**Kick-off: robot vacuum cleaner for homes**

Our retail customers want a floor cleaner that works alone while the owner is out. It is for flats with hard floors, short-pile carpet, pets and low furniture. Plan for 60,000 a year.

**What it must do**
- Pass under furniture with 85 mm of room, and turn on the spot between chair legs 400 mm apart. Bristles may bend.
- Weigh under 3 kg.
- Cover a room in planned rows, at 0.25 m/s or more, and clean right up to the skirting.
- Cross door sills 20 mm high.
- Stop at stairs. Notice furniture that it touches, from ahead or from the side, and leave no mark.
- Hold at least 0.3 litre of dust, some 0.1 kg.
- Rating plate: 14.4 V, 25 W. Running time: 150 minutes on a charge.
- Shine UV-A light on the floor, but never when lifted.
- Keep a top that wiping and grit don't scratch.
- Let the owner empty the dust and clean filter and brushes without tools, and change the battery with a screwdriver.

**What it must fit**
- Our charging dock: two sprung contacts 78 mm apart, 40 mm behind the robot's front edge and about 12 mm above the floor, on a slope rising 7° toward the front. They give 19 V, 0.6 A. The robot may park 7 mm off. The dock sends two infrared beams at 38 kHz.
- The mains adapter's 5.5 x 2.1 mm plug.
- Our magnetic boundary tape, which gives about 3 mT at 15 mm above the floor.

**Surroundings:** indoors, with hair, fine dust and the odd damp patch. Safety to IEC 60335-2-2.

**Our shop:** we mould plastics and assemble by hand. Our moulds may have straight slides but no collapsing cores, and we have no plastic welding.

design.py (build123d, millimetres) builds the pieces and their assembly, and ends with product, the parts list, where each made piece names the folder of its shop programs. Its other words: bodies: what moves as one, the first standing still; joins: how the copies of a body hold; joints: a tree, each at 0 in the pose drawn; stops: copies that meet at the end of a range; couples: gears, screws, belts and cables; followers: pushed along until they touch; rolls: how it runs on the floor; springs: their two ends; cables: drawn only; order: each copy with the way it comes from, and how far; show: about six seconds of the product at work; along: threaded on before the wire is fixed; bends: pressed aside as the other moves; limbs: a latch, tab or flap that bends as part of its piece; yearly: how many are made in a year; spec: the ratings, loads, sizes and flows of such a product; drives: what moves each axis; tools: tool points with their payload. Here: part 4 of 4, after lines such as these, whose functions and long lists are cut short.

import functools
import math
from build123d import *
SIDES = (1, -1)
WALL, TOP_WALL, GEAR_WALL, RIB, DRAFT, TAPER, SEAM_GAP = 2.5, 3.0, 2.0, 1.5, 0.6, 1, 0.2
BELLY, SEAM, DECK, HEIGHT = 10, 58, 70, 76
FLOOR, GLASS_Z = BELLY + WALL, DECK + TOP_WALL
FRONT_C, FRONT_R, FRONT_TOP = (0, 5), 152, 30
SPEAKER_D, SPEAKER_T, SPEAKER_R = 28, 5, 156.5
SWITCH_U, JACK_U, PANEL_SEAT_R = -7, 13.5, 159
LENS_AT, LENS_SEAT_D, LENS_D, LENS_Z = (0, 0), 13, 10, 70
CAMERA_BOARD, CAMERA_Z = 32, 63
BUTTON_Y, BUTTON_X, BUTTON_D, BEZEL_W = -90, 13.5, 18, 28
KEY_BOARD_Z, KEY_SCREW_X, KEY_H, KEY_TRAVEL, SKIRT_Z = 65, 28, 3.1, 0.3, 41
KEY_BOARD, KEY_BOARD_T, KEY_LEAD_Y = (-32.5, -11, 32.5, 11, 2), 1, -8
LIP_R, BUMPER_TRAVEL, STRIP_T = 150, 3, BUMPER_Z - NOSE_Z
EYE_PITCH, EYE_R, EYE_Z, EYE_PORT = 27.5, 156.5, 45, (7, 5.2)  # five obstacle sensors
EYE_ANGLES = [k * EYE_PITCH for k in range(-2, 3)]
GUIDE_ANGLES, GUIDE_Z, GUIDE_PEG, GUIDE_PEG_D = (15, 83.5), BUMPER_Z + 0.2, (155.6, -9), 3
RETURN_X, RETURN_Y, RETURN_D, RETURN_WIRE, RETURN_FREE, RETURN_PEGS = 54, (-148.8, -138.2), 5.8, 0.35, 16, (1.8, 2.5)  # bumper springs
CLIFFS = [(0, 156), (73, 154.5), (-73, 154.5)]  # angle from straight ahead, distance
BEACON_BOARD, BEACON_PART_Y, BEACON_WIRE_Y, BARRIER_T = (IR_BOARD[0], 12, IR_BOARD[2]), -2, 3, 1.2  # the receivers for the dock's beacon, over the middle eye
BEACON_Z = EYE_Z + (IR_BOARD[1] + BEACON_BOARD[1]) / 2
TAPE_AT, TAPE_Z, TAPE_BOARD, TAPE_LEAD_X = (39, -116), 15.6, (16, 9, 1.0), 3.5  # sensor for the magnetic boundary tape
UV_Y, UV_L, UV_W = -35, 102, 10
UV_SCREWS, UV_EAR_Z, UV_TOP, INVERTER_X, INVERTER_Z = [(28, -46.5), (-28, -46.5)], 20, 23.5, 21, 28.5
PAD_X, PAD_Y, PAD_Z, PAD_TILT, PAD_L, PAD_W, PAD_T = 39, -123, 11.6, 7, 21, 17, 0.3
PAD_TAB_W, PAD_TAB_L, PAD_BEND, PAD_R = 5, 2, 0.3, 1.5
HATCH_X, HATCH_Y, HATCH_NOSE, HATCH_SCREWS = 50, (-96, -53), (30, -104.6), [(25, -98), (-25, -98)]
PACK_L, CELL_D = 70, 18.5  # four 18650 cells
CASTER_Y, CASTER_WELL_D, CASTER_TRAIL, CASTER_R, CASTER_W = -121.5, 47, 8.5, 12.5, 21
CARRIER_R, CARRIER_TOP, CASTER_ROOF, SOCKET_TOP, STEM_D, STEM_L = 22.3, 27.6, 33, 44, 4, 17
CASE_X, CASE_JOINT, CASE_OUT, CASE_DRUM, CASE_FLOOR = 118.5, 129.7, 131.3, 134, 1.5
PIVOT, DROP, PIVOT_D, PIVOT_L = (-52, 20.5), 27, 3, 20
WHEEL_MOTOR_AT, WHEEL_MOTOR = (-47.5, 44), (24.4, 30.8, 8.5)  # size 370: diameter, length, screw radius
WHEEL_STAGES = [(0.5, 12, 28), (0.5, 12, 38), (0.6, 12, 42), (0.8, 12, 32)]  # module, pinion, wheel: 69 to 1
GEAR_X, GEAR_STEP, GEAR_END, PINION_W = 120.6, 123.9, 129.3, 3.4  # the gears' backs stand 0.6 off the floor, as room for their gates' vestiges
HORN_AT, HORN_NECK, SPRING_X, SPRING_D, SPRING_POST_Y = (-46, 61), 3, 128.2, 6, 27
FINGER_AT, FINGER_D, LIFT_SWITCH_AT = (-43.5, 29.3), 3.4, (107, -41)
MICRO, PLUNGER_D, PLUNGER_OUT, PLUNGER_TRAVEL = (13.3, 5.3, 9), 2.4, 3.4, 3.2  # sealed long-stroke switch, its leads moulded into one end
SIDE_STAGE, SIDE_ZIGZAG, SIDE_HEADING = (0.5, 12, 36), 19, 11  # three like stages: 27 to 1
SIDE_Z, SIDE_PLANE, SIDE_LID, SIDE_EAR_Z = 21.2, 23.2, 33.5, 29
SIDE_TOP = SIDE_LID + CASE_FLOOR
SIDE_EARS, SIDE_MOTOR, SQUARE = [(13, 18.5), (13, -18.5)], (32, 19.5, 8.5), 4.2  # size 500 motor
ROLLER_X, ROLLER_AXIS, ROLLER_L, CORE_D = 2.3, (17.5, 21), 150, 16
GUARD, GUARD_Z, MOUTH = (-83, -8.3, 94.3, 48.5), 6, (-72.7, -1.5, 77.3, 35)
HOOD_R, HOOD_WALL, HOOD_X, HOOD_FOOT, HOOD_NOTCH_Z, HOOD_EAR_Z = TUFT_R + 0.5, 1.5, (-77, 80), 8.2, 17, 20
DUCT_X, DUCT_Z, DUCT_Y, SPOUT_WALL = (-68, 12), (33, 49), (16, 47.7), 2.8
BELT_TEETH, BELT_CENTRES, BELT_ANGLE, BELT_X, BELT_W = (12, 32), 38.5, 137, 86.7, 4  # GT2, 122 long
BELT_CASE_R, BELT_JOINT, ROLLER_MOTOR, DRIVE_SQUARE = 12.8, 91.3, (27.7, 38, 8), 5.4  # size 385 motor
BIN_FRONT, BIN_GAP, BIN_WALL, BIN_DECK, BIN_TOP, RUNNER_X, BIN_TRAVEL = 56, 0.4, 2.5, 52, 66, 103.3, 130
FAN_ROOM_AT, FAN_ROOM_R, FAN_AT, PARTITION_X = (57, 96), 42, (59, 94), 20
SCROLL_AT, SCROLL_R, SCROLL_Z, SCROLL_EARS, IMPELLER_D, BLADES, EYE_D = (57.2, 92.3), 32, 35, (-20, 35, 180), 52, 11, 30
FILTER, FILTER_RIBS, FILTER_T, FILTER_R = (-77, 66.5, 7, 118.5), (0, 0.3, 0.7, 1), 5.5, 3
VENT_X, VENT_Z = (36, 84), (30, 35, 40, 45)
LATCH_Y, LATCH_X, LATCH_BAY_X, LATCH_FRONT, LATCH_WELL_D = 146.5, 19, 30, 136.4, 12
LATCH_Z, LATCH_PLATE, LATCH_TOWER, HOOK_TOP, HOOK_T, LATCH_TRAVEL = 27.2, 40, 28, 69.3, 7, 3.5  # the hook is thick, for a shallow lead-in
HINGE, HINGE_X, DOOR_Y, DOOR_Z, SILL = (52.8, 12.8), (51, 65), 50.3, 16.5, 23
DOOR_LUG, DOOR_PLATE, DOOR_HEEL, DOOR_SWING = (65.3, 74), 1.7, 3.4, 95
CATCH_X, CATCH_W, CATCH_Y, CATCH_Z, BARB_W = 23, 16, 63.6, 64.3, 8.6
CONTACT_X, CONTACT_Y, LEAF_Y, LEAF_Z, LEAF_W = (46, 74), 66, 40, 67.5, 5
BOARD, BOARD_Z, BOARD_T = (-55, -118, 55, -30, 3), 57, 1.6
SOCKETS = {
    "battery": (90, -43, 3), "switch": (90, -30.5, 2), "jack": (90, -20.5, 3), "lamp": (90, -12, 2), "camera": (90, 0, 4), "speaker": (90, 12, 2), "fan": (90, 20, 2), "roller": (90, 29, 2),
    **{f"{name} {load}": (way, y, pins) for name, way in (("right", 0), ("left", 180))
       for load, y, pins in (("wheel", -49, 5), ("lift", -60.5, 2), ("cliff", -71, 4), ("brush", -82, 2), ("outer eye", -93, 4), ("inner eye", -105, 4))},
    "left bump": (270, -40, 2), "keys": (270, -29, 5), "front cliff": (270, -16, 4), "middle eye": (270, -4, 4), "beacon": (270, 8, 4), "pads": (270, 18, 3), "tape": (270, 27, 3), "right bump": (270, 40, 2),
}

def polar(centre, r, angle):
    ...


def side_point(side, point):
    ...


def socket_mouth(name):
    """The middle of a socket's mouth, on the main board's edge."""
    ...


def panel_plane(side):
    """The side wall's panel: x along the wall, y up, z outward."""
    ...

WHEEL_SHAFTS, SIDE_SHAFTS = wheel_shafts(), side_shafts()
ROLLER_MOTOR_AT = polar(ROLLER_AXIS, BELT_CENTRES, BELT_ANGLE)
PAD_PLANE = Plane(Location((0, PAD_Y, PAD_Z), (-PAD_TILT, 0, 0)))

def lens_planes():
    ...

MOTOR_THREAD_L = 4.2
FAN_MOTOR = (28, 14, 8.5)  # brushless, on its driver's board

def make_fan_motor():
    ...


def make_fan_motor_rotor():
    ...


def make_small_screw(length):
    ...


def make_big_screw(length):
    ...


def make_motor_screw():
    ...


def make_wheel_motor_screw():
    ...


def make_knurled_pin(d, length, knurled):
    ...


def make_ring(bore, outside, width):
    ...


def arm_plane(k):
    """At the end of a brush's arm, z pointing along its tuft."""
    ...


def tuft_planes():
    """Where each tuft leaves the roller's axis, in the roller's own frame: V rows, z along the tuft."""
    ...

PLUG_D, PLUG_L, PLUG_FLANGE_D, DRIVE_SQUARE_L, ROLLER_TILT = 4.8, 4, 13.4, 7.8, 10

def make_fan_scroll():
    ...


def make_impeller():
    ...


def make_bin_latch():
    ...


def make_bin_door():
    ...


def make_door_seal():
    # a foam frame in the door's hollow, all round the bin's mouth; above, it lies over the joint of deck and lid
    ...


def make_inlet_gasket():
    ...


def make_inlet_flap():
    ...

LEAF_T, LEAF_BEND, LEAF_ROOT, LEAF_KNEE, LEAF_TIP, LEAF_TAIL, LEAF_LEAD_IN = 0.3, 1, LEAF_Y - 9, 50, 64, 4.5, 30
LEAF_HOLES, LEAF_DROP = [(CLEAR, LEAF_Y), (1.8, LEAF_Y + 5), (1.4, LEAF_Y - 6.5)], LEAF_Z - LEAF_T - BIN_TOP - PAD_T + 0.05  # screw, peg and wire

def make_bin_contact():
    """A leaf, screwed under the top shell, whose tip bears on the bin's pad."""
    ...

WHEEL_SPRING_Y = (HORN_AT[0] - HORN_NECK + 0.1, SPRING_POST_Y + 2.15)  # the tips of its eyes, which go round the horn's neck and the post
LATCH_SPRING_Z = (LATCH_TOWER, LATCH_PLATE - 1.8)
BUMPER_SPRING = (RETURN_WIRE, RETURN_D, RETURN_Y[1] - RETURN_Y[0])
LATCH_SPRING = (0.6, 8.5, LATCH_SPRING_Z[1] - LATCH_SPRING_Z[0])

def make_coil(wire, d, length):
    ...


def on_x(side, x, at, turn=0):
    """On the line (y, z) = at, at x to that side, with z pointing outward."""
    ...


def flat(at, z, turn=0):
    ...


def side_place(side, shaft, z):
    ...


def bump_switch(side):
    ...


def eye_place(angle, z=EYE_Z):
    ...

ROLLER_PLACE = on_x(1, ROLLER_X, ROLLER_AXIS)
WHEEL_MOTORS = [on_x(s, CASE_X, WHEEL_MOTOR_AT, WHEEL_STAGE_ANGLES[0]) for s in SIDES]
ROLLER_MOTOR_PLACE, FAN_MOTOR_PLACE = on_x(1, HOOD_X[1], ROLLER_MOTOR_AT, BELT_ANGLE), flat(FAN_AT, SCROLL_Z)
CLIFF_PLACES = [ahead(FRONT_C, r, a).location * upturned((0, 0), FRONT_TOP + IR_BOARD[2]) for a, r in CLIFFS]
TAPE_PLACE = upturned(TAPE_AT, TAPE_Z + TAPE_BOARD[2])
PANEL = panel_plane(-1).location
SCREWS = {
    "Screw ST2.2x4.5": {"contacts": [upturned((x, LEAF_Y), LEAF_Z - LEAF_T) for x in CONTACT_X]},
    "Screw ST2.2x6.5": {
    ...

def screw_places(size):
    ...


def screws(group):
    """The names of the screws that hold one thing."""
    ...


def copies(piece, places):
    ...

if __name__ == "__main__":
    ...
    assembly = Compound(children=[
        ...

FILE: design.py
        Location() * make_fan_scroll(),  # Fan scroll-1
        FAN_MOTOR_PLACE * make_fan_motor(),  # Fan motor-1
        FAN_MOTOR_PLACE * make_fan_motor_rotor(),  # Fan motor rotor-1
        flat(FAN_AT, SCROLL_Z + 4.2) * make_impeller(),  # Impeller-1
        Location() * make_bin_latch(),  # Bin latch-1
        flat((0, LATCH_Y), LATCH_SPRING_Z[0]) * make_coil(*LATCH_SPRING),  # Latch spring-1
        flat((0, LATCH_Y), LATCH_TOWER - 2.3) * make_ring(3.2, 7, 0.5),  # Latch washer-1
        Location() * make_bin_door(),  # Bin door-1
        *copies(make_knurled_pin(2, 20, 6), [on_x(s, DOOR_LUG[1] - 20, HINGE) for s in SIDES]),  # Door pin
        Location() * make_door_seal(),  # Door seal-1
        Location() * make_inlet_gasket(),  # Inlet gasket-1
        Location() * make_inlet_flap(),  # Inlet flap-1
        *copies(make_bin_contact(), [Pos(x, 0, 0) for x in CONTACT_X]),  # Bin contact
        *copies(make_small_screw(4.5), screw_places("Screw ST2.2x4.5")),  # Screw ST2.2x4.5
        *copies(make_small_screw(6.5), screw_places("Screw ST2.2x6.5")),  # Screw ST2.2x6.5
        *copies(make_small_screw(9.5), screw_places("Screw ST2.2x9.5")),  # Screw ST2.2x9.5
        *copies(make_small_screw(13), screw_places("Screw ST2.2x13")),  # Screw ST2.2x13
        *copies(make_small_screw(19), screw_places("Screw ST2.2x19")),  # Screw ST2.2x19
        *copies(make_big_screw(9.5), screw_places("Screw ST2.9x9.5")),  # Screw ST2.9x9.5
        *copies(make_big_screw(25), screw_places("Screw ST2.9x25")),  # Screw ST2.9x25
        *copies(make_motor_screw(), screw_places("Screw M2.5x5")),  # Screw M2.5x5
        *copies(make_wheel_motor_screw(), screw_places("Screw M3x5")),  # Screw M3x5
    ])


def made(name, material, finish, **more):
    return {name: {"folder": name.lower().replace(" ", "_"), "material": material, "finish": finish, **more}}


def bought(name, what, finish=None, **more):
    return {name: {"bought": what, **({"finish": finish} if finish else {}), **more}}


def motor(name, what, size, grams, thread=(2.5, 0.45)):
    holes = [{"male": False, "d": thread[0], "pitch": thread[1], "from": [0, s * size[2], 0], "to": [0, s * size[2], -MOTOR_THREAD_L]} for s in SIDES]
    what += ", knurled shaft"
    return {**bought(name, what, "zinc steel", material="steel", grams=grams[0], threads=holes), **bought(f"{name} rotor", what, "steel", material="steel", grams=grams[1])}


def knurled_pin(name, size, grams):
    return bought(name, f"knurled pin {size}", "stainless steel", material="stainless steel 304", grams=grams)


def numbered(name, count, first=1):
    return [f"{name}-{k}" for k in range(first, first + count)]


BLACK, GLOSS, ORANGE, SMOKED, NATURAL = "#1c1c1e plastic", "#0c0c0e plastic", "#f26418 plastic", "#18181a clear plastic", "white plastic"
MICROSWITCH = "sealed long-stroke microswitch 13.3 x 5.3 x 9 with moulded-in leads, trips at 0.8 of 3.2 mm, 30 V 0.1 A, 1 N"
KEY_SWITCH = "tactile switch 6 x 6 x 3.1 SMD, 12 V 50 mA, 1.6 N"

PIECES = {
    **made("Chassis", "ABS", BLACK), **made("Top shell", "ABS", BLACK), **made("Centre disc", "ABS", "#3a3a3c plastic"), **made("Bezel", "PC", GLOSS), **made("Button", "PC", "#2a2a2e plastic"),
    **made("Bumper", "ABS", BLACK), **made("Bumper cushion", "TPE", "black rubber"), **made("Right bumper strip", "ABS", BLACK), **made("Left bumper strip", "ABS", BLACK),
    **made("Bumper window", "ABS", GLOSS), **made("Cliff lens", "PC", GLOSS),  # clear grades, dyed black to the eye but open to infrared
    **made("UV window", "acrylic", "#e4e4e4 clear plastic"),  # a grade without UV absorber
    **made("Lamp cover", "ABS", NATURAL), **made("Contact pad", "brass C260", "nickel", set=True),
    **made("Battery cover", "ABS", BLACK), **made("Battery pad", "foam", "black foam"),
    **made("Main board", "FR4", "green plastic"), **made("Button board", "FR4", "green plastic"), **made("Infrared board", "FR4", "black plastic"),
    **made("Beacon board", "FR4", "black plastic"), **made("Tape sensor board", "FR4", "green plastic"), **made("Nose weight", "mild steel S235", "zinc steel"),
    **made("Right wheel cover", "ABS", BLACK), **made("Left wheel cover", "ABS", BLACK),
    **made("Right gear case", "ABS", "#38383a plastic"), **made("Left gear case", "ABS", "#38383a plastic"), **made("Right gear case lid", "PA6", "#38383a plastic"), **made("Left gear case lid", "PA6", "#38383a plastic"),
    **made("Motor pinion", "acetal (POM)", NATURAL), **made("First gear", "PA6", NATURAL), **made("Second gear", "acetal (POM)", NATURAL), **made("Third gear", "PA6", NATURAL), **made("Output gear", "acetal (POM)", NATURAL),
    **made("Wheel hub", "ABS", BLACK), **made("Tyre", "TPU", "#4a4a4c rubber"),
    **made("Brush gear case", "PA6", BLACK), **made("Brush gear lid", "PA6", BLACK), **made("Brush gear", "PA6", NATURAL), **made("Brush shaft", "acetal (POM)", NATURAL), **made("Side brush", "TPU", BLACK),
    **made("Caster carrier", "acetal (POM)", GLOSS), **made("Caster roller", "PA6", BLACK), **made("Caster stem", "cold-heading steel C10C", "zinc steel"),
    **made("Roller housing", "ABS", BLACK), **made("Roller core", "ABS", "#2c2e30 plastic"), **made("Drive plug", "ABS", BLACK), **made("Idle plug", "ABS", BLACK), **made("Roller cap", "ABS", BLACK),
    **made("Belt case", "ABS", BLACK), **made("Belt cover", "ABS", BLACK), **made("Motor pulley", "acetal (POM)", NATURAL), **made("Roller pulley", "acetal (POM)", NATURAL),
    **made("Guard", "ABS", ORANGE), **made("Guard wire", "stainless steel 304", "stainless steel", set=True), **made("Scraper", "TPE", "#2a2a2a rubber"), **made("Scraper bar", "ABS", ORANGE),
    **made("Bin", "PC", SMOKED), **made("Bin deck", "ABS", "#303032 plastic"), **made("Bin lid", "PC", SMOKED), **made("Filter hatch", "PC", SMOKED), **made("Bin door", "PC", SMOKED),
    **made("Filter frame", "ABS", "#8c8c8c plastic"), **made("Filter mesh", "fabric", "white fabric"), **made("Fan scroll", "ABS", "#303032 plastic"), **made("Impeller", "acetal (POM)", NATURAL),
    **made("Bin latch", "ABS", ORANGE), **made("Door seal", "foam", "black foam"), **made("Inlet gasket", "foam", "black foam"), **made("Filter seal", "foam", "black foam"), **made("Inlet flap", "rubber EPDM", "grey rubber", flexible=True), **made("Bin contact", "phosphor bronze", "nickel", flexible=True),
    **made("Bumper spring", "stainless steel 304", "stainless steel"), **made("Wheel spring", "stainless steel 304", "stainless steel"), **made("Latch spring", "stainless steel 304", "stainless steel"),
    **bought("Glass top", "tempered glass 293 x 3, cut and ground to size, printed black behind", "#141210 paint", material="glass", grams=460),
    **bought("Camera", "visual navigation module 32 x 32, VGA camera with its own processor and memory, gives the position by UART, 3.3 V 0.6 W", GLOSS, grams=6),
    **bought("Key switch", KEY_SWITCH, "steel", grams=0.2), **bought("Key switch plunger", KEY_SWITCH, BLACK, grams=0.02),
    **bought("Microswitch", MICROSWITCH, BLACK, grams=1), **bought("Microswitch plunger", MICROSWITCH, "red plastic", grams=0.05),
    **bought("UV lamp", "cold-cathode UV-A lamp 4 x 90, 1.5 W, with silicone end caps", NATURAL, grams=5), **bought("Lamp inverter", "cold-cathode lamp inverter 12 to 17 V 2 W", "#b08030 plastic", grams=10),
    **bought("Battery", "lithium-ion battery pack 4S1P 18650, 14.4 V 3200 mAh, with protection board, thermistor and 3-pin socket", "#2a62b8 plastic", grams=200),
    **bought("Speaker", "speaker 28 x 5, 8 ohm 1 W", "steel", grams=7), **bought("Main switch", "SWITCH rocker", BLACK), **bought("Charging jack", "JACK 5.5x2.1", BLACK),
    **bought("Jack nut", "panel nut M8x1, 2 thick", "nickel", material="brass", grams=1, threads=[{"male": False, "d": 8, "pitch": 1, "from": [0, 0, 0], "to": [0, 0, 2]}]),
    **motor("Wheel motor", "DC motor 370, 12 V 2 W, 5600 rpm", WHEEL_MOTOR, (36, 15), (3, 0.5)), **motor("Brush motor", "DC motor 500, 12 V 1 W, 4600 rpm", SIDE_MOTOR, (31, 14)),
    **motor("Roller motor", "DC motor 385, 12 V 5 W, 3400 rpm", ROLLER_MOTOR, (50, 22)), **motor("Fan motor", "brushless fan motor with driver, 14.4 V 12 W, 15000 rpm", FAN_MOTOR, (30, 16)),
    **bought("Encoder", "Hall encoder for a 370 motor, 3.3 V, with 5-pin socket", "green plastic", grams=2), **bought("Encoder magnet", "plastic-bonded ferrite ring magnet 12.5 x 2 x 3, 14 poles", "dark grey plastic", material="ferrite", grams=1.3),
    **bought("Axle bush", "sintered bronze bush 8 x 11 x 4", "bronze", material="sintered bronze", grams=1.2), **bought("Belt", "toothed belt GT2 122 x 4", "black rubber", material="rubber", grams=1),
    **bought("Idle bearing inner ring", "BEARING 623"), **bought("Idle bearing outer ring", "BEARING 623"), **bought("Drive bearing inner ring", "BEARING 6800"), **bought("Drive bearing outer ring", "BEARING 6800"),
    **bought("Side tuft", "nylon bristle tuft 0.25 x 54", ORANGE, material="PA6", grams=0.4, flexible=True), **bought("Roller tuft", "nylon bristle tuft 0.15 x 18.5", ORANGE, material="PA6", grams=0.05, flexible=True),
    **bought("Fine filter", "pleated HEPA filter 84 x 52 x 5.5", "white paper", material="paper", grams=6),
    **bought("Gear pin", "needle roller DIN 5402 2 x 13.8", "steel", material="bearing steel 100Cr6", grams=0.34), **bought("Caster axle", "ISO2338 2x30"), **bought("Latch washer", "ISO7089 M3"),
    **knurled_pin("Pivot pin", "3 x 20", 1.1), **knurled_pin("Roller pin", "3 x 14", 0.8), **knurled_pin("Door pin", "2 x 20", 0.5),
    **{size: {"bought": size.replace("Screw ST", "TAPPING ").replace("Screw M", "ISO7045 M"), "finish": "zinc steel"} for size in SCREWS},  # the motors' screws have a locking patch
}

UP, DOWN, REAR, FRONT, RIGHT, LEFT = [0, 0, 1], [0, 0, -1], [0, 1, 0], [0, -1, 0], [1, 0, 0], [-1, 0, 0]
bodies, joins, joints, stops, couples, followers, springs, drives, order = {"frame": ["Chassis-1"]}, [], [], [], [], [], [], [], []


def joint(name, kind, on, members, at, axis, **more):
    """A body, and the joint of the same name that it moves on."""
    bodies[name] = members
    joints.append({"name": name, "type": kind, "on": on, "moves": name, "at": list(at), "axis": list(axis), **more})


def join(how, host, *guests):
    joins.extend([guest, host, how] for guest in guests)


def step(names, way=None, travel=30, **more):
    return {"put": [names] if isinstance(names, str) else names, **({"from": list(way), "travel": travel} if way else {}), **more}


def group(name, *steps):
    return {"group": name, "steps": list(steps)}


def train(shafts, gears, stages):
    """Each shaft of a spur train follows the next slower one."""
    for k, (_, small, big) in enumerate(stages):
        couples.append({"follows": shafts[k], "drive": shafts[k + 1], "ratio": -big / small, "between": [gears[k], gears[k + 1]]})


def wheel_module(s, n, name):
    Name, out, back = name.title(), [s, 0, 0], [-s, 0, 0]
    case, lid, cover, arm = f"{Name} gear case-1", f"{Name} gear case lid-1", f"{Name} wheel cover-1", f"{name} arm"
    pins, gears = numbered("Gear pin", 3, 3 * n - 2), [f"{g}-{n}" for g in ("Motor pinion", "First gear", "Second gear", "Third gear", "Output gear")]
    shafts = [f"{name} {word}" for word in ("wheel rotor", "first gear", "second gear", "third gear", "wheel")]
    can, rotor, encoder, magnet, bush, hub, tyre, pivot, switch, plunger, spring = (f"{p}-{n}" for p in (
        "Wheel motor", "Wheel motor rotor", "Encoder", "Encoder magnet", "Axle bush", "Wheel hub", "Tyre", "Pivot pin", "Microswitch", "Microswitch plunger", "Wheel spring"))
    joint(arm, "hinge", "frame", [case, lid, can, encoder, bush, *pins, *screws(f"{name} case"), *screws(f"{name} wheel motor")], (s * CASE_X, *PIVOT), RIGHT, range=[-DROP, 0], lifted=True)
    members = [[rotor, gears[0], magnet], *([g] for g in gears[1:4]), [gears[4], hub, tyre, *screws(f"{name} hub")]]
    for shaft, pieces, at in zip(shafts, members, WHEEL_SHAFTS):
        joint(shaft, "hinge", arm, pieces, (s * GEAR_STEP, *at), RIGHT)
    train(shafts, gears, WHEEL_STAGES)
    joint(f"{name} lift switch", "slide", "frame", [plunger], (s * LIFT_SWITCH_AT[0], LIFT_SWITCH_AT[1], FLOOR + MICRO[2]), DOWN, range=[0, PLUNGER_TRAVEL])
    followers.append({"joint": f"{name} lift switch", "between": [plunger, case], "toward": -1})
    stops.extend([{"joint": arm, "at": 0, "between": [case, "Top shell-1"]}, {"joint": arm, "at": -DROP, "between": [case, cover]}])
    springs.append({"copy": spring, "from": [arm, [s * SPRING_X, WHEEL_SPRING_Y[0], HORN_AT[1]]], "to": ["frame", [s * SPRING_X, WHEEL_SPRING_Y[1], HORN_AT[1]]]})
    drives.append({"joint": shafts[4], "by": [can, rotor], "rated": 0.17, "peak": 0.6, "speed": 480, "brake": False})
    join("press", case, bush), join("press", rotor, gears[0], magnet), join("solder", can, encoder), join("overmould", hub, tyre), join("press", cover, pivot), join("glue", cover, switch)
    return [
        group(f"{name} wheel", step(hub), step(tyre, out)),
        group(f"{name} cover", step(cover), step([switch, plunger], UP)),
        group(f"{name} wheel module", step(case), step(bush, back), step([can, rotor], back), step(screws(f"{name} wheel motor"), out), step(gears[0], out), step(encoder, back), step(magnet, back),
              step(pins, out), step([gears[1], gears[3]], out), step(gears[2], out), step(gears[4], out, 40), step(lid, out), step(screws(f"{name} case"), out),
              step(f"@{name} wheel", back, 60), step(screws(f"{name} hub"), back), step(f"@{name} cover", DOWN, 60), step(pivot, back, 70)),
        step(f"@{name} wheel module", DOWN, 80), step(screws(f"{name} cover"), DOWN), step(spring, UP)]


def brush_drive(s, n, name):
    case, lid, can, rotor, shaft, brush = (f"{p}-{n}" for p in ("Brush gear case", "Brush gear lid", "Brush motor", "Brush motor rotor", "Brush shaft", "Side brush"))
    pins, tufts, gears = numbered("Gear pin", 2, 5 + 2 * n), numbered("Side tuft", 3, 3 * n - 2), [f"Motor pinion-{n + 2}", *numbered("Brush gear", 2, 2 * n - 1), shaft]
    shafts = [f"{name} {word}" for word in ("brush rotor", "brush gear 1", "brush gear 2", "brush")]
    for joint_name, pieces, at in zip(shafts, [[rotor, gears[0]], [gears[1]], [gears[2]], [shaft, brush, *tufts]], SIDE_SHAFTS):
        joint(joint_name, "hinge", "frame", pieces, (*side_point(s, at), SIDE_PLANE), UP)
    train(shafts, gears, [SIDE_STAGE] * 3)
    drives.append({"joint": shafts[3], "by": [can, rotor], "rated": 0.04, "peak": 0.2, "speed": 1020, "brake": False})
    join("press", rotor, gears[0]), join("snap", shaft, brush)
    joins.extend([brush, tuft, "overmould"] for tuft in tufts)
    ways = [list(Plane(side_place(s, 3, 0) * arm_plane(k).location).z_dir) for k in range(3)]
    return [
        group(f"{name} brush motor", step(lid), step([can, rotor], UP), step(screws(f"{name} brush motor"), DOWN), step(gears[0], DOWN)),
        step(case, UP, 60), step(pins, UP), step(shaft, UP, 50), step(gears[2], UP), step(gears[1], UP), step(f"@{name} brush motor", UP, 50),
    ], [group(f"{name} brush", step(brush), *(step(t, way) for t, way in zip(tufts, ways))), step(f"@{name} brush", DOWN)]


NAMED_SIDES = [(1, 1, "right"), (-1, 2, "left")]
wheel_steps = [s for side in NAMED_SIDES for s in wheel_module(*side)]
brush_steps = [brush_drive(*side) for side in NAMED_SIDES]

# Roller and caster
TUFTS = numbered("Roller tuft", len(tuft_planes()))
joint("roller", "hinge", "frame", ["Roller core-1", "Drive plug-1", "Idle plug-1", "Roller pin-1", "Roller pulley-1", "Idle bearing inner ring-1", "Drive bearing inner ring-1", *TUFTS], (ROLLER_X, *ROLLER_AXIS), RIGHT)
joint("roller rotor", "hinge", "frame", ["Roller motor rotor-1", "Motor pulley-1"], (BELT_X, *ROLLER_MOTOR_AT), RIGHT)
couples.append({"follows": "roller rotor", "drive": "roller", "between": ["Motor pulley-1", "Roller pulley-1"], "belt": "Belt-1"})
drives.append({"joint": "roller", "by": ["Roller motor-1", "Roller motor rotor-1"], "rated": 0.035, "peak": 0.16, "speed": 7500, "brake": False})
join("press", "Roller core-1", *TUFTS)  # each is driven to the floor of its blind hole under a wire staple
join("glue", "Roller core-1", "Drive plug-1", "Idle plug-1"), join("press", "Roller pin-1", "Roller core-1", "Idle bearing inner ring-1")
join("press", "Roller pulley-1", "Drive bearing inner ring-1"), join("press", "Roller motor rotor-1", "Motor pulley-1")
join("press", "Roller cap-1", "Idle bearing outer ring-1"), join("press", "Belt case-1", "Drive bearing outer ring-1")
joint("caster", "hinge", "frame", ["Caster carrier-1", "Caster stem-1", "Caster axle-1"], (0, CASTER_Y, CASTER_ROOF), UP)
joint("caster roller", "hinge", "caster", ["Caster roller-1"], (0, CASTER_Y + CASTER_TRAIL, CASTER_R), RIGHT)
join("press", "Caster carrier-1", "Caster stem-1"), join("snap", "Caster carrier-1", "Caster axle-1")

# Bumper and buttons
EYES = numbered("Infrared board", len(EYE_ANGLES), len(CLIFFS) + 1)
# The bumper also floats 2.2 mm to either side, so that a blow on a flank trips that side's switch only; the joint is its straight travel
joint("bumper", "slide", "frame", ["Bumper-1", "Bumper window-1", "Bumper cushion-1", "Right bumper strip-1", "Left bumper strip-1", "Beacon board-1", *EYES, *screws("strips")], (0, -FRONT_R, GUIDE_Z), REAR, range=[0, BUMPER_TRAVEL])
stops.extend({"joint": "bumper", "at": at, "between": ["Right bumper strip-1", "Chassis-1"]} for at in (0, BUMPER_TRAVEL))
join("glue", "Bumper-1", "Bumper window-1", "Bumper cushion-1", "Beacon board-1", *EYES)
for s, n, name in NAMED_SIDES:
    springs.append({"copy": f"Bumper spring-{n}", "from": ["frame", [s * RETURN_X, RETURN_Y[1], FRONT_TOP]], "to": ["bumper", [s * RETURN_X, RETURN_Y[0], FRONT_TOP]]})
    joint(f"{name} bumper switch", "slide", "frame", [f"Microswitch plunger-{n + 2}"], bump_switch(s).position, -Plane(bump_switch(s)).z_dir, range=[0, PLUNGER_TRAVEL])
    join("glue", "Chassis-1", f"Microswitch-{n + 2}")
    followers.append({"joint": f"{name} bumper switch", "between": [f"Microswitch plunger-{n + 2}", "Bumper-1"], "toward": -1})
    joint(("home", "start")[n - 1] + " button", "slide", "frame", [f"Button-{n}", f"Key switch plunger-{n}"], (s * BUTTON_X, BUTTON_Y, HEIGHT), DOWN, range=[0, KEY_TRAVEL])
    join("solder", "Button board-1", f"Key switch-{n}"), join("rests", f"Key switch plunger-{n}", f"Button-{n}")

# Bin
BIN_OUT, CATCH_LIFT = {"latch": LATCH_TRAVEL, "bin": BIN_TRAVEL}, 4.5
joint("bin", "slide", "frame", ["Bin-1", "Bin deck-1", "Bin lid-1", "Filter hatch-1", "Filter frame-1", "Filter mesh-1", "Fine filter-1", "Filter seal-1", "Fan scroll-1", "Fan motor-1", "Contact pad-3", "Contact pad-4",
                                *screws("bin lid"), *screws("scroll"), *screws("fan motor")], (0, BIN_FRONT, SEAM), REAR, range=[0, BIN_TRAVEL], comes_out=True, after={"latch": LATCH_TRAVEL}, holds_by=["Bin latch-1", "Top shell-1"])
joint("latch", "slide", "bin", ["Bin latch-1", "Latch washer-1", *screws("latch")], (0, LATCH_Y, LATCH_PLATE), DOWN, range=[0, LATCH_TRAVEL])
joint("door", "hinge", "bin", ["Bin door-1", "Door pin-1", "Door pin-2", "Door seal-1", "Inlet gasket-1", "Inlet flap-1"], (0, *HINGE), RIGHT, range=[0, DOOR_SWING], after={**BIN_OUT, "door catch": CATCH_LIFT}, holds_by=["Bin door-1", "Bin lid-1"])
joint("fan", "hinge", "bin", ["Fan motor rotor-1", "Impeller-1"], (*FAN_AT, SCROLL_Z), UP)
drives.append({"joint": "fan", "by": ["Fan motor-1", "Fan motor rotor-1"], "rated": 0.006, "peak": 0.015, "speed": 90000, "brake": False})
springs.append({"copy": "Latch spring-1", "from": ["bin", [0, LATCH_Y, LATCH_SPRING_Z[0]]], "to": ["latch", [0, LATCH_Y, LATCH_SPRING_Z[1]]]})
stops.extend([{"joint": "latch", "at": 0, "between": ["Latch washer-1", "Bin-1"]}, {"joint": "latch", "at": LATCH_TRAVEL, "between": ["Bin latch-1", "Bin-1"]}, {"joint": "door", "at": DOOR_SWING, "between": ["Bin door-1", "Bin-1"]}])
join("press", "Fan motor rotor-1", "Impeller-1"), join("press", "Bin door-1", "Door pin-1", "Door pin-2"), join("glue", "Bin door-1", "Door seal-1", "Inlet gasket-1")
join("glue", "Bin door-1", "Inlet flap-1")  # along its top edge only: suction swings it open
join("stake", "Bin lid-1", "Contact pad-3", "Contact pad-4")  # their tabs are folded over
join("snap", "Bin lid-1", "Filter hatch-1"), join("glue", "Filter frame-1", "Filter mesh-1"), join("glue", "Fine filter-1", "Filter seal-1")

# What stands still
join("glue", "Top shell-1", "Glass top-1", "Centre disc-1", "Bezel-1"), join("glue", "Centre disc-1", "Camera-1")
join("stake", "Chassis-1", "Contact pad-1", "Contact pad-2"), join("stake", "Guard-1", "Guard wire-1", "Guard wire-2")  # tabs and ends are folded over
LENSES, CLIFF_BOARDS = numbered("Cliff lens", len(lens_planes())), numbered("Infrared board", len(CLIFFS))
join("glue", "Chassis-1", "Battery pad-1", "Tape sensor board-1", *LENSES, *CLIFF_BOARDS), join("snap", "Chassis-1", "Guard-1", "Main switch-1")

SWITCH_WAY = list(panel_plane(-1).z_dir)
BUMPER_AHEAD = math.ceil(RETURN_FREE + RETURN_PEGS[0] - BUMPER_SPRING[2])
tuft_steps = [step(TUFTS[k:k + 2], Plane(ROLLER_PLACE * on.location).z_dir, 12) for k, on in enumerate(tuft_planes()) if k % 2 == 0]
order = [
    step("Chassis-1"), step(["Contact pad-1", "Contact pad-2"], -PAD_PLANE.z_dir), step(LENSES, UP), step(CLIFF_BOARDS, UP),
    step("Tape sensor board-1", UP, 50), step(numbered("Nose weight", 2), UP, 40), step(screws("weights"), UP),
    step("UV window-1", UP, 60), step("UV lamp-1", UP, 60), step("Lamp cover-1", UP, 60), step(screws("lamp cover"), UP), step("Lamp inverter-1", UP, 50), step(screws("inverter"), UP),
    step("Speaker-1", UP, 40), step("Main switch-1", SWITCH_WAY), step("Charging jack-1", SWITCH_WAY), step("Jack nut-1", path=[[-12 * c for c in SWITCH_WAY], [0, 0, 40]]),
    *(step([f"Microswitch-{n}", f"Microswitch plunger-{n}"], UP) for n in (3, 4)),
    group("caster", step("Caster roller-1"), step("Caster axle-1", RIGHT, 40), step("Caster carrier-1", UP, 40)), step("@caster", DOWN, 40), step("Caster stem-1", UP),
    group("belt drive", step("Belt case-1"), step(["Drive bearing inner ring-1", "Drive bearing outer ring-1"], RIGHT), step(["Roller motor-1", "Roller motor rotor-1"], LEFT), step(screws("roller motor"), RIGHT),
          step("Motor pulley-1", RIGHT), step("Roller pulley-1", RIGHT), step("Belt-1", RIGHT)),
    group("roller unit", step("Roller housing-1"), step("@belt drive", RIGHT, 60), step("Belt cover-1", RIGHT), step(screws("belt case"), RIGHT)),
    step("@roller unit", UP, 70), step(screws("housing"), UP),
    *(s for drive, _ in brush_steps for s in drive), step(screws("brush drives"), UP), *wheel_steps,
    step("Main board-1", UP), step(screws("main board"), UP),
    # the bumper comes down clear of its free springs and is pushed home; its leads are plugged while the body is still open
    step(["Bumper spring-1", "Bumper spring-2"], FRONT),
    group("bumper", step("Bumper-1"), step("Bumper window-1", FRONT), step("Bumper cushion-1", FRONT), step("Beacon board-1", DOWN, 40), step(EYES, DOWN, 40)),
    step("@bumper", path=[[0, -BUMPER_AHEAD, 0], [0, 0, 70]]), step("Right bumper strip-1", DOWN), step("Left bumper strip-1", DOWN), step(screws("strips"), DOWN),
    group("blower", step("Fan scroll-1"), step(["Fan motor-1", "Fan motor rotor-1"], DOWN), step(screws("fan motor"), UP), step("Impeller-1", UP), step("Bin deck-1", UP), step(screws("scroll"), DOWN)),
    group("bin lid", step("Bin lid-1"), step(["Contact pad-3", "Contact pad-4"], UP)),
    group("door", step("Bin door-1"), step("Inlet gasket-1", FRONT), step("Inlet flap-1", REAR), step("Door seal-1", REAR)),
    group("strainer", step("Filter frame-1"), step("Filter mesh-1", UP)), group("filter", step("Fine filter-1"), step("Filter seal-1", UP)),
    group("bin", step("Bin-1"), step("Latch spring-1", UP, 40), step("Bin latch-1", UP, 50), step("Latch washer-1", DOWN), step(screws("latch"), DOWN), step("@blower", UP, 50), step("@bin lid", UP),
          step(screws("bin lid"), UP), step("@strainer", UP), step("@filter", UP), step("Filter hatch-1", UP),
          step("@door", path=[[0, 0, 0.8], [0, -30, 0]]), step("Door pin-1", RIGHT, 50), step("Door pin-2", LEFT, 50)),
    step("@bin", REAR, 130),
    group("keys", step("Button board-1"), *(step([f"Key switch-{n}", f"Key switch plunger-{n}"], UP) for n in (1, 2))),
    group("top", step("Top shell-1"), step("Glass top-1", UP), step("Centre disc-1", UP), step("Camera-1", DOWN), step(["Button-1", "Button-2"], UP), step("Bezel-1", UP),
          step("@keys", DOWN), step(screws("button board"), DOWN), step(["Bin contact-1", "Bin contact-2"], DOWN), step(screws("contacts"), DOWN)),
    step("@top", UP, 50), step(screws("shell"), DOWN, 60),
    step("Battery pad-1", DOWN, 50), step("Battery-1", DOWN, 50),
    step("Battery cover-1", turn={"at": [0, HATCH_Y[1], BELLY], "axis": RIGHT, "angle": 30}, path=[[0, -4, -2.3], [0, 0, -30]]), step(screws("battery cover"), DOWN),
    group("roller cap", step("Roller cap-1"), step(["Idle bearing inner ring-1", "Idle bearing outer ring-1"], RIGHT)),
    group("roller", step("Roller core-1"), *tuft_steps, step("Drive plug-1", RIGHT), step("Idle plug-1", LEFT), step("Roller pin-1", LEFT), step("@roller cap", LEFT)),
    step("@roller", turn={"at": [HOOD_X[1] + 0.5, *ROLLER_AXIS], "axis": FRONT, "angle": ROLLER_TILT}, path=[[-7, 0, -7 * math.tan(math.radians(ROLLER_TILT))], [0, 0, -40]]),
    group("guard", step("Guard-1"), step(["Guard wire-1", "Guard wire-2"], DOWN), step("Scraper-1", UP), step("Scraper bar-1", UP), step(screws("scraper"), DOWN)),
    step("@guard", DOWN, turn={"at": [0, GUARD[1] - 0.3, BELLY], "axis": LEFT, "angle": 14}),
    *(s for _, brush in brush_steps for s in brush),
]

# Cables
# Plugs of one series and pin count have one pin-out, so that swapped leads do no harm
# Those of camera, keys and fan have 100 mm and more, so that they are plugged with the top shell tipped up on its rim
PLUG_Z, PLUG_IN = BOARD_Z + BOARD_T + 2.4, 2


POWER, HEAVY, SWITCHED = (1.2, ["red", "black"]), (1.6, ["red", "black"]), (1.8, ["red", "red"])  # the diameter of a core, and the cores' colours
SIGNAL, TAPE, SENSOR, KEYBOARD = (0.9, ["white", "black"]), (0.8, ["red", "white", "black"]), (0.8, ["red", "green", "white", "black"]), (0.8, ["red", "white", "green", "yellow", "black"])
WHEEL, PACK, LAMP, PLUS, MINUS = (1, ["red", "white", "black", "yellow", "blue"]), (1.8, ["red", "yellow", "black"]), (1.2, ["pink"]), (1.2, ["red"]), (1.2, ["black"])


def cable(kind, start, leaves, way, end, enters, on="frame", moving=None, across=(1, 0, 0)):
    """Cores side by side through the points of their way; moving names the body that carries the end."""
    (d, colours), points, side, sides = kind, [Vector(p) for p in (start, *way, end)], Vector(across), []
    turns = [(b - a).normalized() + (c - b).normalized() for a, b, c in zip(points, points[1:], points[2:])]
    headings = [Vector(t).normalized() for t in (leaves, *turns, enters)]
    for heading in headings:
        level = heading.cross(Vector(0, 0, 1)) if heading is headings[-1] and abs(heading.Z) < 0.9 else None  # the cores end on one level
        side = (level * side.dot(level) if level is not None else side - heading * side.dot(heading)).normalized()
        sides.append(side)
    carriers = [on] * (len(points) - 1) + [moving or on]
    return [{"d": d, "finish": f"{colour} rubber", "through": [
        [body, [round(c, 2) for c in p + side * (k - (len(colours) - 1) / 2) * (d + 0.1)], [round(c, 2) for c in heading]] for body, p, side, heading in zip(carriers, points, sides, headings)]}
        for k, colour in enumerate(colours)]

def plugged(socket, kind, way, end, enters, moving=None, pin=0):
    """A lead from a socket of the main board."""
    facing = SOCKETS[socket][0]
    return cable(kind, (*polar(polar(socket_mouth(socket), -PLUG_IN, facing), pin, facing + 90), PLUG_Z), (*polar((0, 0), 1, facing), 0), way, end, enters, moving=moving, across=(*polar((0, 0), 1, facing + 90), 0))


def eye_lead(socket, angle, way, z=EYE_Z):
    return plugged(socket, SENSOR, way, eye_place(angle, z).position, (*polar((0, 0), 1, angle - 90), 0), "bumper")


def side_cables(s, n, name):
    def way(*points):
        return [(s * x, y, z) for x, y, z in points]

    out, bump = (s, 0, 0), Plane(bump_switch(s))
    encoder = (WHEEL_MOTORS[n - 1] * Pos(-8.6, 0, -WHEEL_MOTOR[1] - 5.5)).position
    return [
        *plugged(f"{name} wheel", WHEEL, way((61, -49, 57), (61, -50, 46), (62, -51, 37), (67.5, -52, 32), (73, -52.5, 37), (74, -53.5, 45)), encoder, out, f"{name} arm"),
        *plugged(f"{name} lift", SIGNAL, way((63, -61.5, 54), (66, -62, 41), (75, -57, 32), (88, -46, 19)), (s * (LIFT_SWITCH_AT[0] - MICRO[0] / 2), LIFT_SWITCH_AT[1], FLOOR + 4.5), out),
        *plugged(f"{name} cliff", SENSOR, way((90, -71, 62), (122, -62, 62), (138, -52, 54), (146, -41, 38)), CLIFF_PLACES[n].position, DOWN),
        *plugged(f"{name} brush", POWER, way((66, -83, 63)), (*side_point(s, polar(SIDE_SHAFTS[0], 11, 180)), SIDE_TOP + SIDE_MOTOR[1]), DOWN),
        *plugged(f"{name} bump", SIGNAL, way((44, -125, 57), (53, -127, 46), (61, -130, 37.5), (76, -129.5, 34.5)), bump.from_local_coords((-s * MICRO[0] / 2, 0, 2.5)), bump.x_dir * s),
        *eye_lead(f"{name} outer eye", s * EYE_ANGLES[4], way((80, -93, 60), (100, -80, 53), (113, -77, 48))),
        *eye_lead(f"{name} inner eye", s * EYE_ANGLES[3], way((65, -105.5, 59), (72, -113, 55), (70.5, -125, 50))),
        *cable(LAMP, (s * 17, UV_Y - 5, INVERTER_Z + 1.6), (s, 0, 1), way((32, -38, 34), (45, -35.3, 30)), (s * 47, UV_Y, UV_TOP - 1.5), DOWN)]


TAB_X, TAB_Z = PAD_L / 2 + PAD_TAB_L / 2, WALL + PAD_T
DOCK_TABS = [PAD_PLANE.from_local_coords((s * (PAD_X - TAB_X), 0, TAB_Z)) for s in SIDES]
FAN_BOARD = [(*polar(FAN_AT, 16, a), SCROLL_Z - FAN_MOTOR[1] - 0.2) for a in (-55, -35)]
LEAF_TAILS = [(x, LEAF_HOLES[2][1], LEAF_Z - LEAF_T) for x in CONTACT_X]

# Rails: VBAT, 14.4 V, 2.6 A rated and 6.7 A with every drive at its limit, from the battery through its own protection, Micro-Fit plugs on 20 AWG, an 8 A fuse and the main switch;
#        CHARGER, 19 V 0.6 A, from the dock's pads or the jack through a diode each. It feeds a CN3704, which charges to 16.8 V by itself, watches the thermistor and wakes a flat pack;
#        its output joins the battery's side of the main switch, so that the switch cuts every drive on the dock too. A divider tells the controller that the pads have met;
#        +3V3, 0.8 A, from the step-down converter; camera and Wi-Fi are switched off in standby.
# On VBAT: each wheel motor (0.25 A, limited to 0.64) by a DRV8871 and the five-core wheel cable, which also serves its encoder on +3V3;
#        roller motor (0.6 A, limited to 2.75) by a DRV8870, an XH plug and a 22 AWG pair;
#        side brush motors (0.13 A each, 0.65 stalled) by a low-side MOSFET, a shunt and a resettable fuse each; the controller stops a brush or roller whose current shows a jam;
#        fan (0.85 A, limited by its own driver) and lamp inverter (0.14 A) by a low-side MOSFET and a pair each; the fan's pair runs through the two leaves under the top shell and the pads on the bin's lid.
#        The motors run chopped to 12 V and below their rating, some 18 W in all. Either lift switch cuts the lamp through a diode.
# On +3V3: three cliff sensors and five eyes (four-core ribbons: the receiver is always powered and read with the emitter on and off), the dock beacon's two receivers (four cores),
#        tape sensor (three cores, to an analogue input), lift and bumper switches (pairs, to inputs with pull-ups), keys (five cores), camera (four cores, UART), speaker (pair, from the PAM8302A).
cables = [
    *(lead for side in NAMED_SIDES for lead in side_cables(*side)),
    *plugged("battery", PACK, [(-42.5, -19, 51), (-41, -29, 40), (-40.5, -48, 37), (-41, -62, 41), (-41.5, -78, 45), (-41.5, -88, 35), (-42, -82, 23.5), (-42.5, -71, 22.5)], (-PACK_L / 2, -63.5, 23), (1, 0.4, 0)),
    *plugged("switch", SWITCHED, [(-40, -12, 61), (-70, 6, 58), (-85, 34, 54), (-97, 43.3, 52), (-110, 48, 49)], (PANEL * Pos(SWITCH_U, 0, PANEL_SEAT_R - 17.1)).position, SWITCH_WAY),
    *plugged("jack", POWER, [(-32, -10, 59), (-66, 6, 54), (-84, 30, 48), (-94, 42, 45), (-110, 43.5, 44)], (PANEL * Pos(JACK_U, 0, PANEL_SEAT_R - 13.8)).position, SWITCH_WAY),
    *plugged("lamp", POWER, [(-11, -19, 55), (0, -15, 43), (12, -19, 35)], (16, UV_Y + 6.5, INVERTER_Z + 1.6), (0, -1, -0.5)),
    *plugged("camera", SENSOR, [(-2, -16, 58), (-13, 2, 56), (-14, 18, 57), (0, 26, 57), (13, 18, 57), (12, 4, 57), (4, -4, 58.5)], (LENS_AT[0], LENS_AT[1] - 11, CAMERA_Z), (-0.2, -1, 1)),
    *plugged("speaker", SIGNAL, [(18, -10, 58), (32, 16, 56), (70, 38, 56), (100, 43.5, 54), (118, 52, 53)], panel_plane(1).from_local_coords((0, 8, SPEAKER_R - SPEAKER_T - 0.1)), panel_plane(1).z_dir),
    *plugged("roller", HEAVY, [(30, -18, 58)], (HOOD_X[1] - ROLLER_MOTOR[1], ROLLER_MOTOR_AT[0], ROLLER_MOTOR_AT[1] + 8), RIGHT),
    *plugged("keys", KEYBOARD, [(-28, -126, 61.5), (-19, -135, 63), (0, -138, 64), (19, -135, 64.5), (26, -126, 65), (19, -117, 65.2), (6, -112, 65), (0, -104, 63)], (0, BUTTON_Y + KEY_LEAD_Y, KEY_BOARD_Z), (0, 1, 0.8)),
    *plugged("front cliff", SENSOR, [(-15, -128, 55), (-10, -137, 43), (-3, -147, 38)], CLIFF_PLACES[0].position, DOWN),
    *eye_lead("middle eye", 0, [(-4, -128, 56), (-2, -137, 48)]), *eye_lead("beacon", 0, [(7.5, -128, 59.5), (2, -139, 58)], BEACON_Z + BEACON_WIRE_Y),
    *plugged("tape", TAPE, [(30, -125, 57), (42, -122, 49), (52, -110, 45), (53, -107, 29), (49, -110.5, 22)], (TAPE_PLACE * Pos(TAPE_LEAD_X, 0)).position, (-0.3, -0.3, -1)),
    *plugged("pads", MINUS, [(21, -126, 55), (27, -125, 46), (27.5, -123.5, 34)], DOCK_TABS[0], DOWN, pin=2),
    *plugged("pads", PLUS, [(15, -126, 54), (0, -128, 48), (-20, -127, 49), (-27.2, -124.5, 43), (-27.5, -123.5, 33)], DOCK_TABS[1], DOWN, pin=-2),
    *plugged("fan", MINUS, [(23, -15, 63), (35, -4, 64), (60, -6, 64.5), (70, 4, 64.5), (60, 14, 64), (47, 20, 64.5)], LEAF_TAILS[0], (0, 1, 0.6), pin=1),
    *plugged("fan", PLUS, [(21, -13, 63), (33, 1, 62.5), (60, -1, 63), (83, 0, 63.5), (87, 11, 64), (76, 20, 64.5)], LEAF_TAILS[1], (0, 1, 0.6), pin=-1),
    *cable(MINUS, (CONTACT_X[0] + TAB_X, CONTACT_Y, BIN_TOP - TAB_Z), (1, 0, -1), [(67, 64, 59.5), (78, 63, 59.5), (83.45, 63, 53), (81, 64, 38), (75, 72, 27)], FAN_BOARD[0], (-1, 1, -1), "bin"),
    *cable(PLUS, (CONTACT_X[1] + TAB_X, CONTACT_Y, BIN_TOP - TAB_Z), (0, -0.5, -1), [(84.7, 63, 53), (85, 66, 38), (80, 76, 27)], FAN_BOARD[1], (-1, 1, -1), "bin"),
]

product = {
    "name": "Robot vacuum cleaner", "yearly": 60000, "pieces": PIECES, "bodies": bodies, "joins": joins, "joints": joints, "stops": stops, "couples": couples, "followers": followers,
    "springs": springs, "drives": drives, "cables": cables, "order": order,
    "limbs": [{"name": "door catch", "of": "Bin door-1", "box": [[CATCH_X - CATCH_W, DOOR_Y + DOOR_PLATE + 0.5, CATCH_Z - 1], [CATCH_X + CATCH_W, CATCH_Y + 3, BIN_TOP]],
               "at": [CATCH_X, DOOR_Y + DOOR_PLATE + 0.5, BIN_TOP - 1], "axis": RIGHT, "range": [0, CATCH_LIFT]}],
    "bends": [[f"Bin contact-{n}", f"Contact pad-{n + 2}"] for n in (1, 2)],
    "rolls": {"along": FRONT, "wheels": [["right wheel", "Tyre-1"], ["left wheel", "Tyre-2"], ["caster roller", "Caster roller-1"]]},
    "tools": [{"on": "Bin-1", "at": [-35, 95, 30], "payload_kg": 0.1}],
    "show": [
        {"move": {"start button": KEY_TRAVEL}, "seconds": 0.3},
        {"move": {"start button": 0, "roll": 420, "right brush": -1080, "left brush": 1080, "roller": 2160, "fan": -3600}, "seconds": 3, "steady": True},
        {"move": {"bumper": BUMPER_TRAVEL}, "seconds": 0.3},
        {"move": {"bumper": 0, "roll": 200, "caster": 180, "right brush": -1560, "left brush": 1560, "roller": 3240, "fan": -5400}, "seconds": 1.5, "steady": True},
        {"move": {"right arm": -DROP, "left arm": -DROP}, "seconds": 0.6}, {"move": {"right arm": 0, "left arm": 0}, "seconds": 0.6},
        {"move": {"latch": LATCH_TRAVEL}, "seconds": 0.3}, {"move": {"bin": BIN_TRAVEL}, "seconds": 1}, {"move": {"door catch": CATCH_LIFT}, "seconds": 0.2}, {"move": {"door": 80}, "seconds": 0.8}],
    "spec": {"size": [330, None, HEIGHT], "grams": 2700, "volts": 14.4, "watts": 25, "run_hours": 2.5,
             "flows": [  # from the mouth to the bin's flap, and from the filter through the fan to the exhaust
                 {"of": "air", "in": [sum(DUCT_X) / 2, MOUTH[3] - 4, BELLY + 4], "out": [sum(DUCT_X) / 2, DUCT_Y[1] - 2, sum(DUCT_Z) / 2], "bore": 4},
                 {"of": "air", "in": [sum(FILTER[0::2]) / 2, sum(FILTER[1::2]) / 2, BIN_TOP - 3.5], "out": [sum(VENT_X) / 2, 147, VENT_Z[2]], "bore": 1.5}]},
}
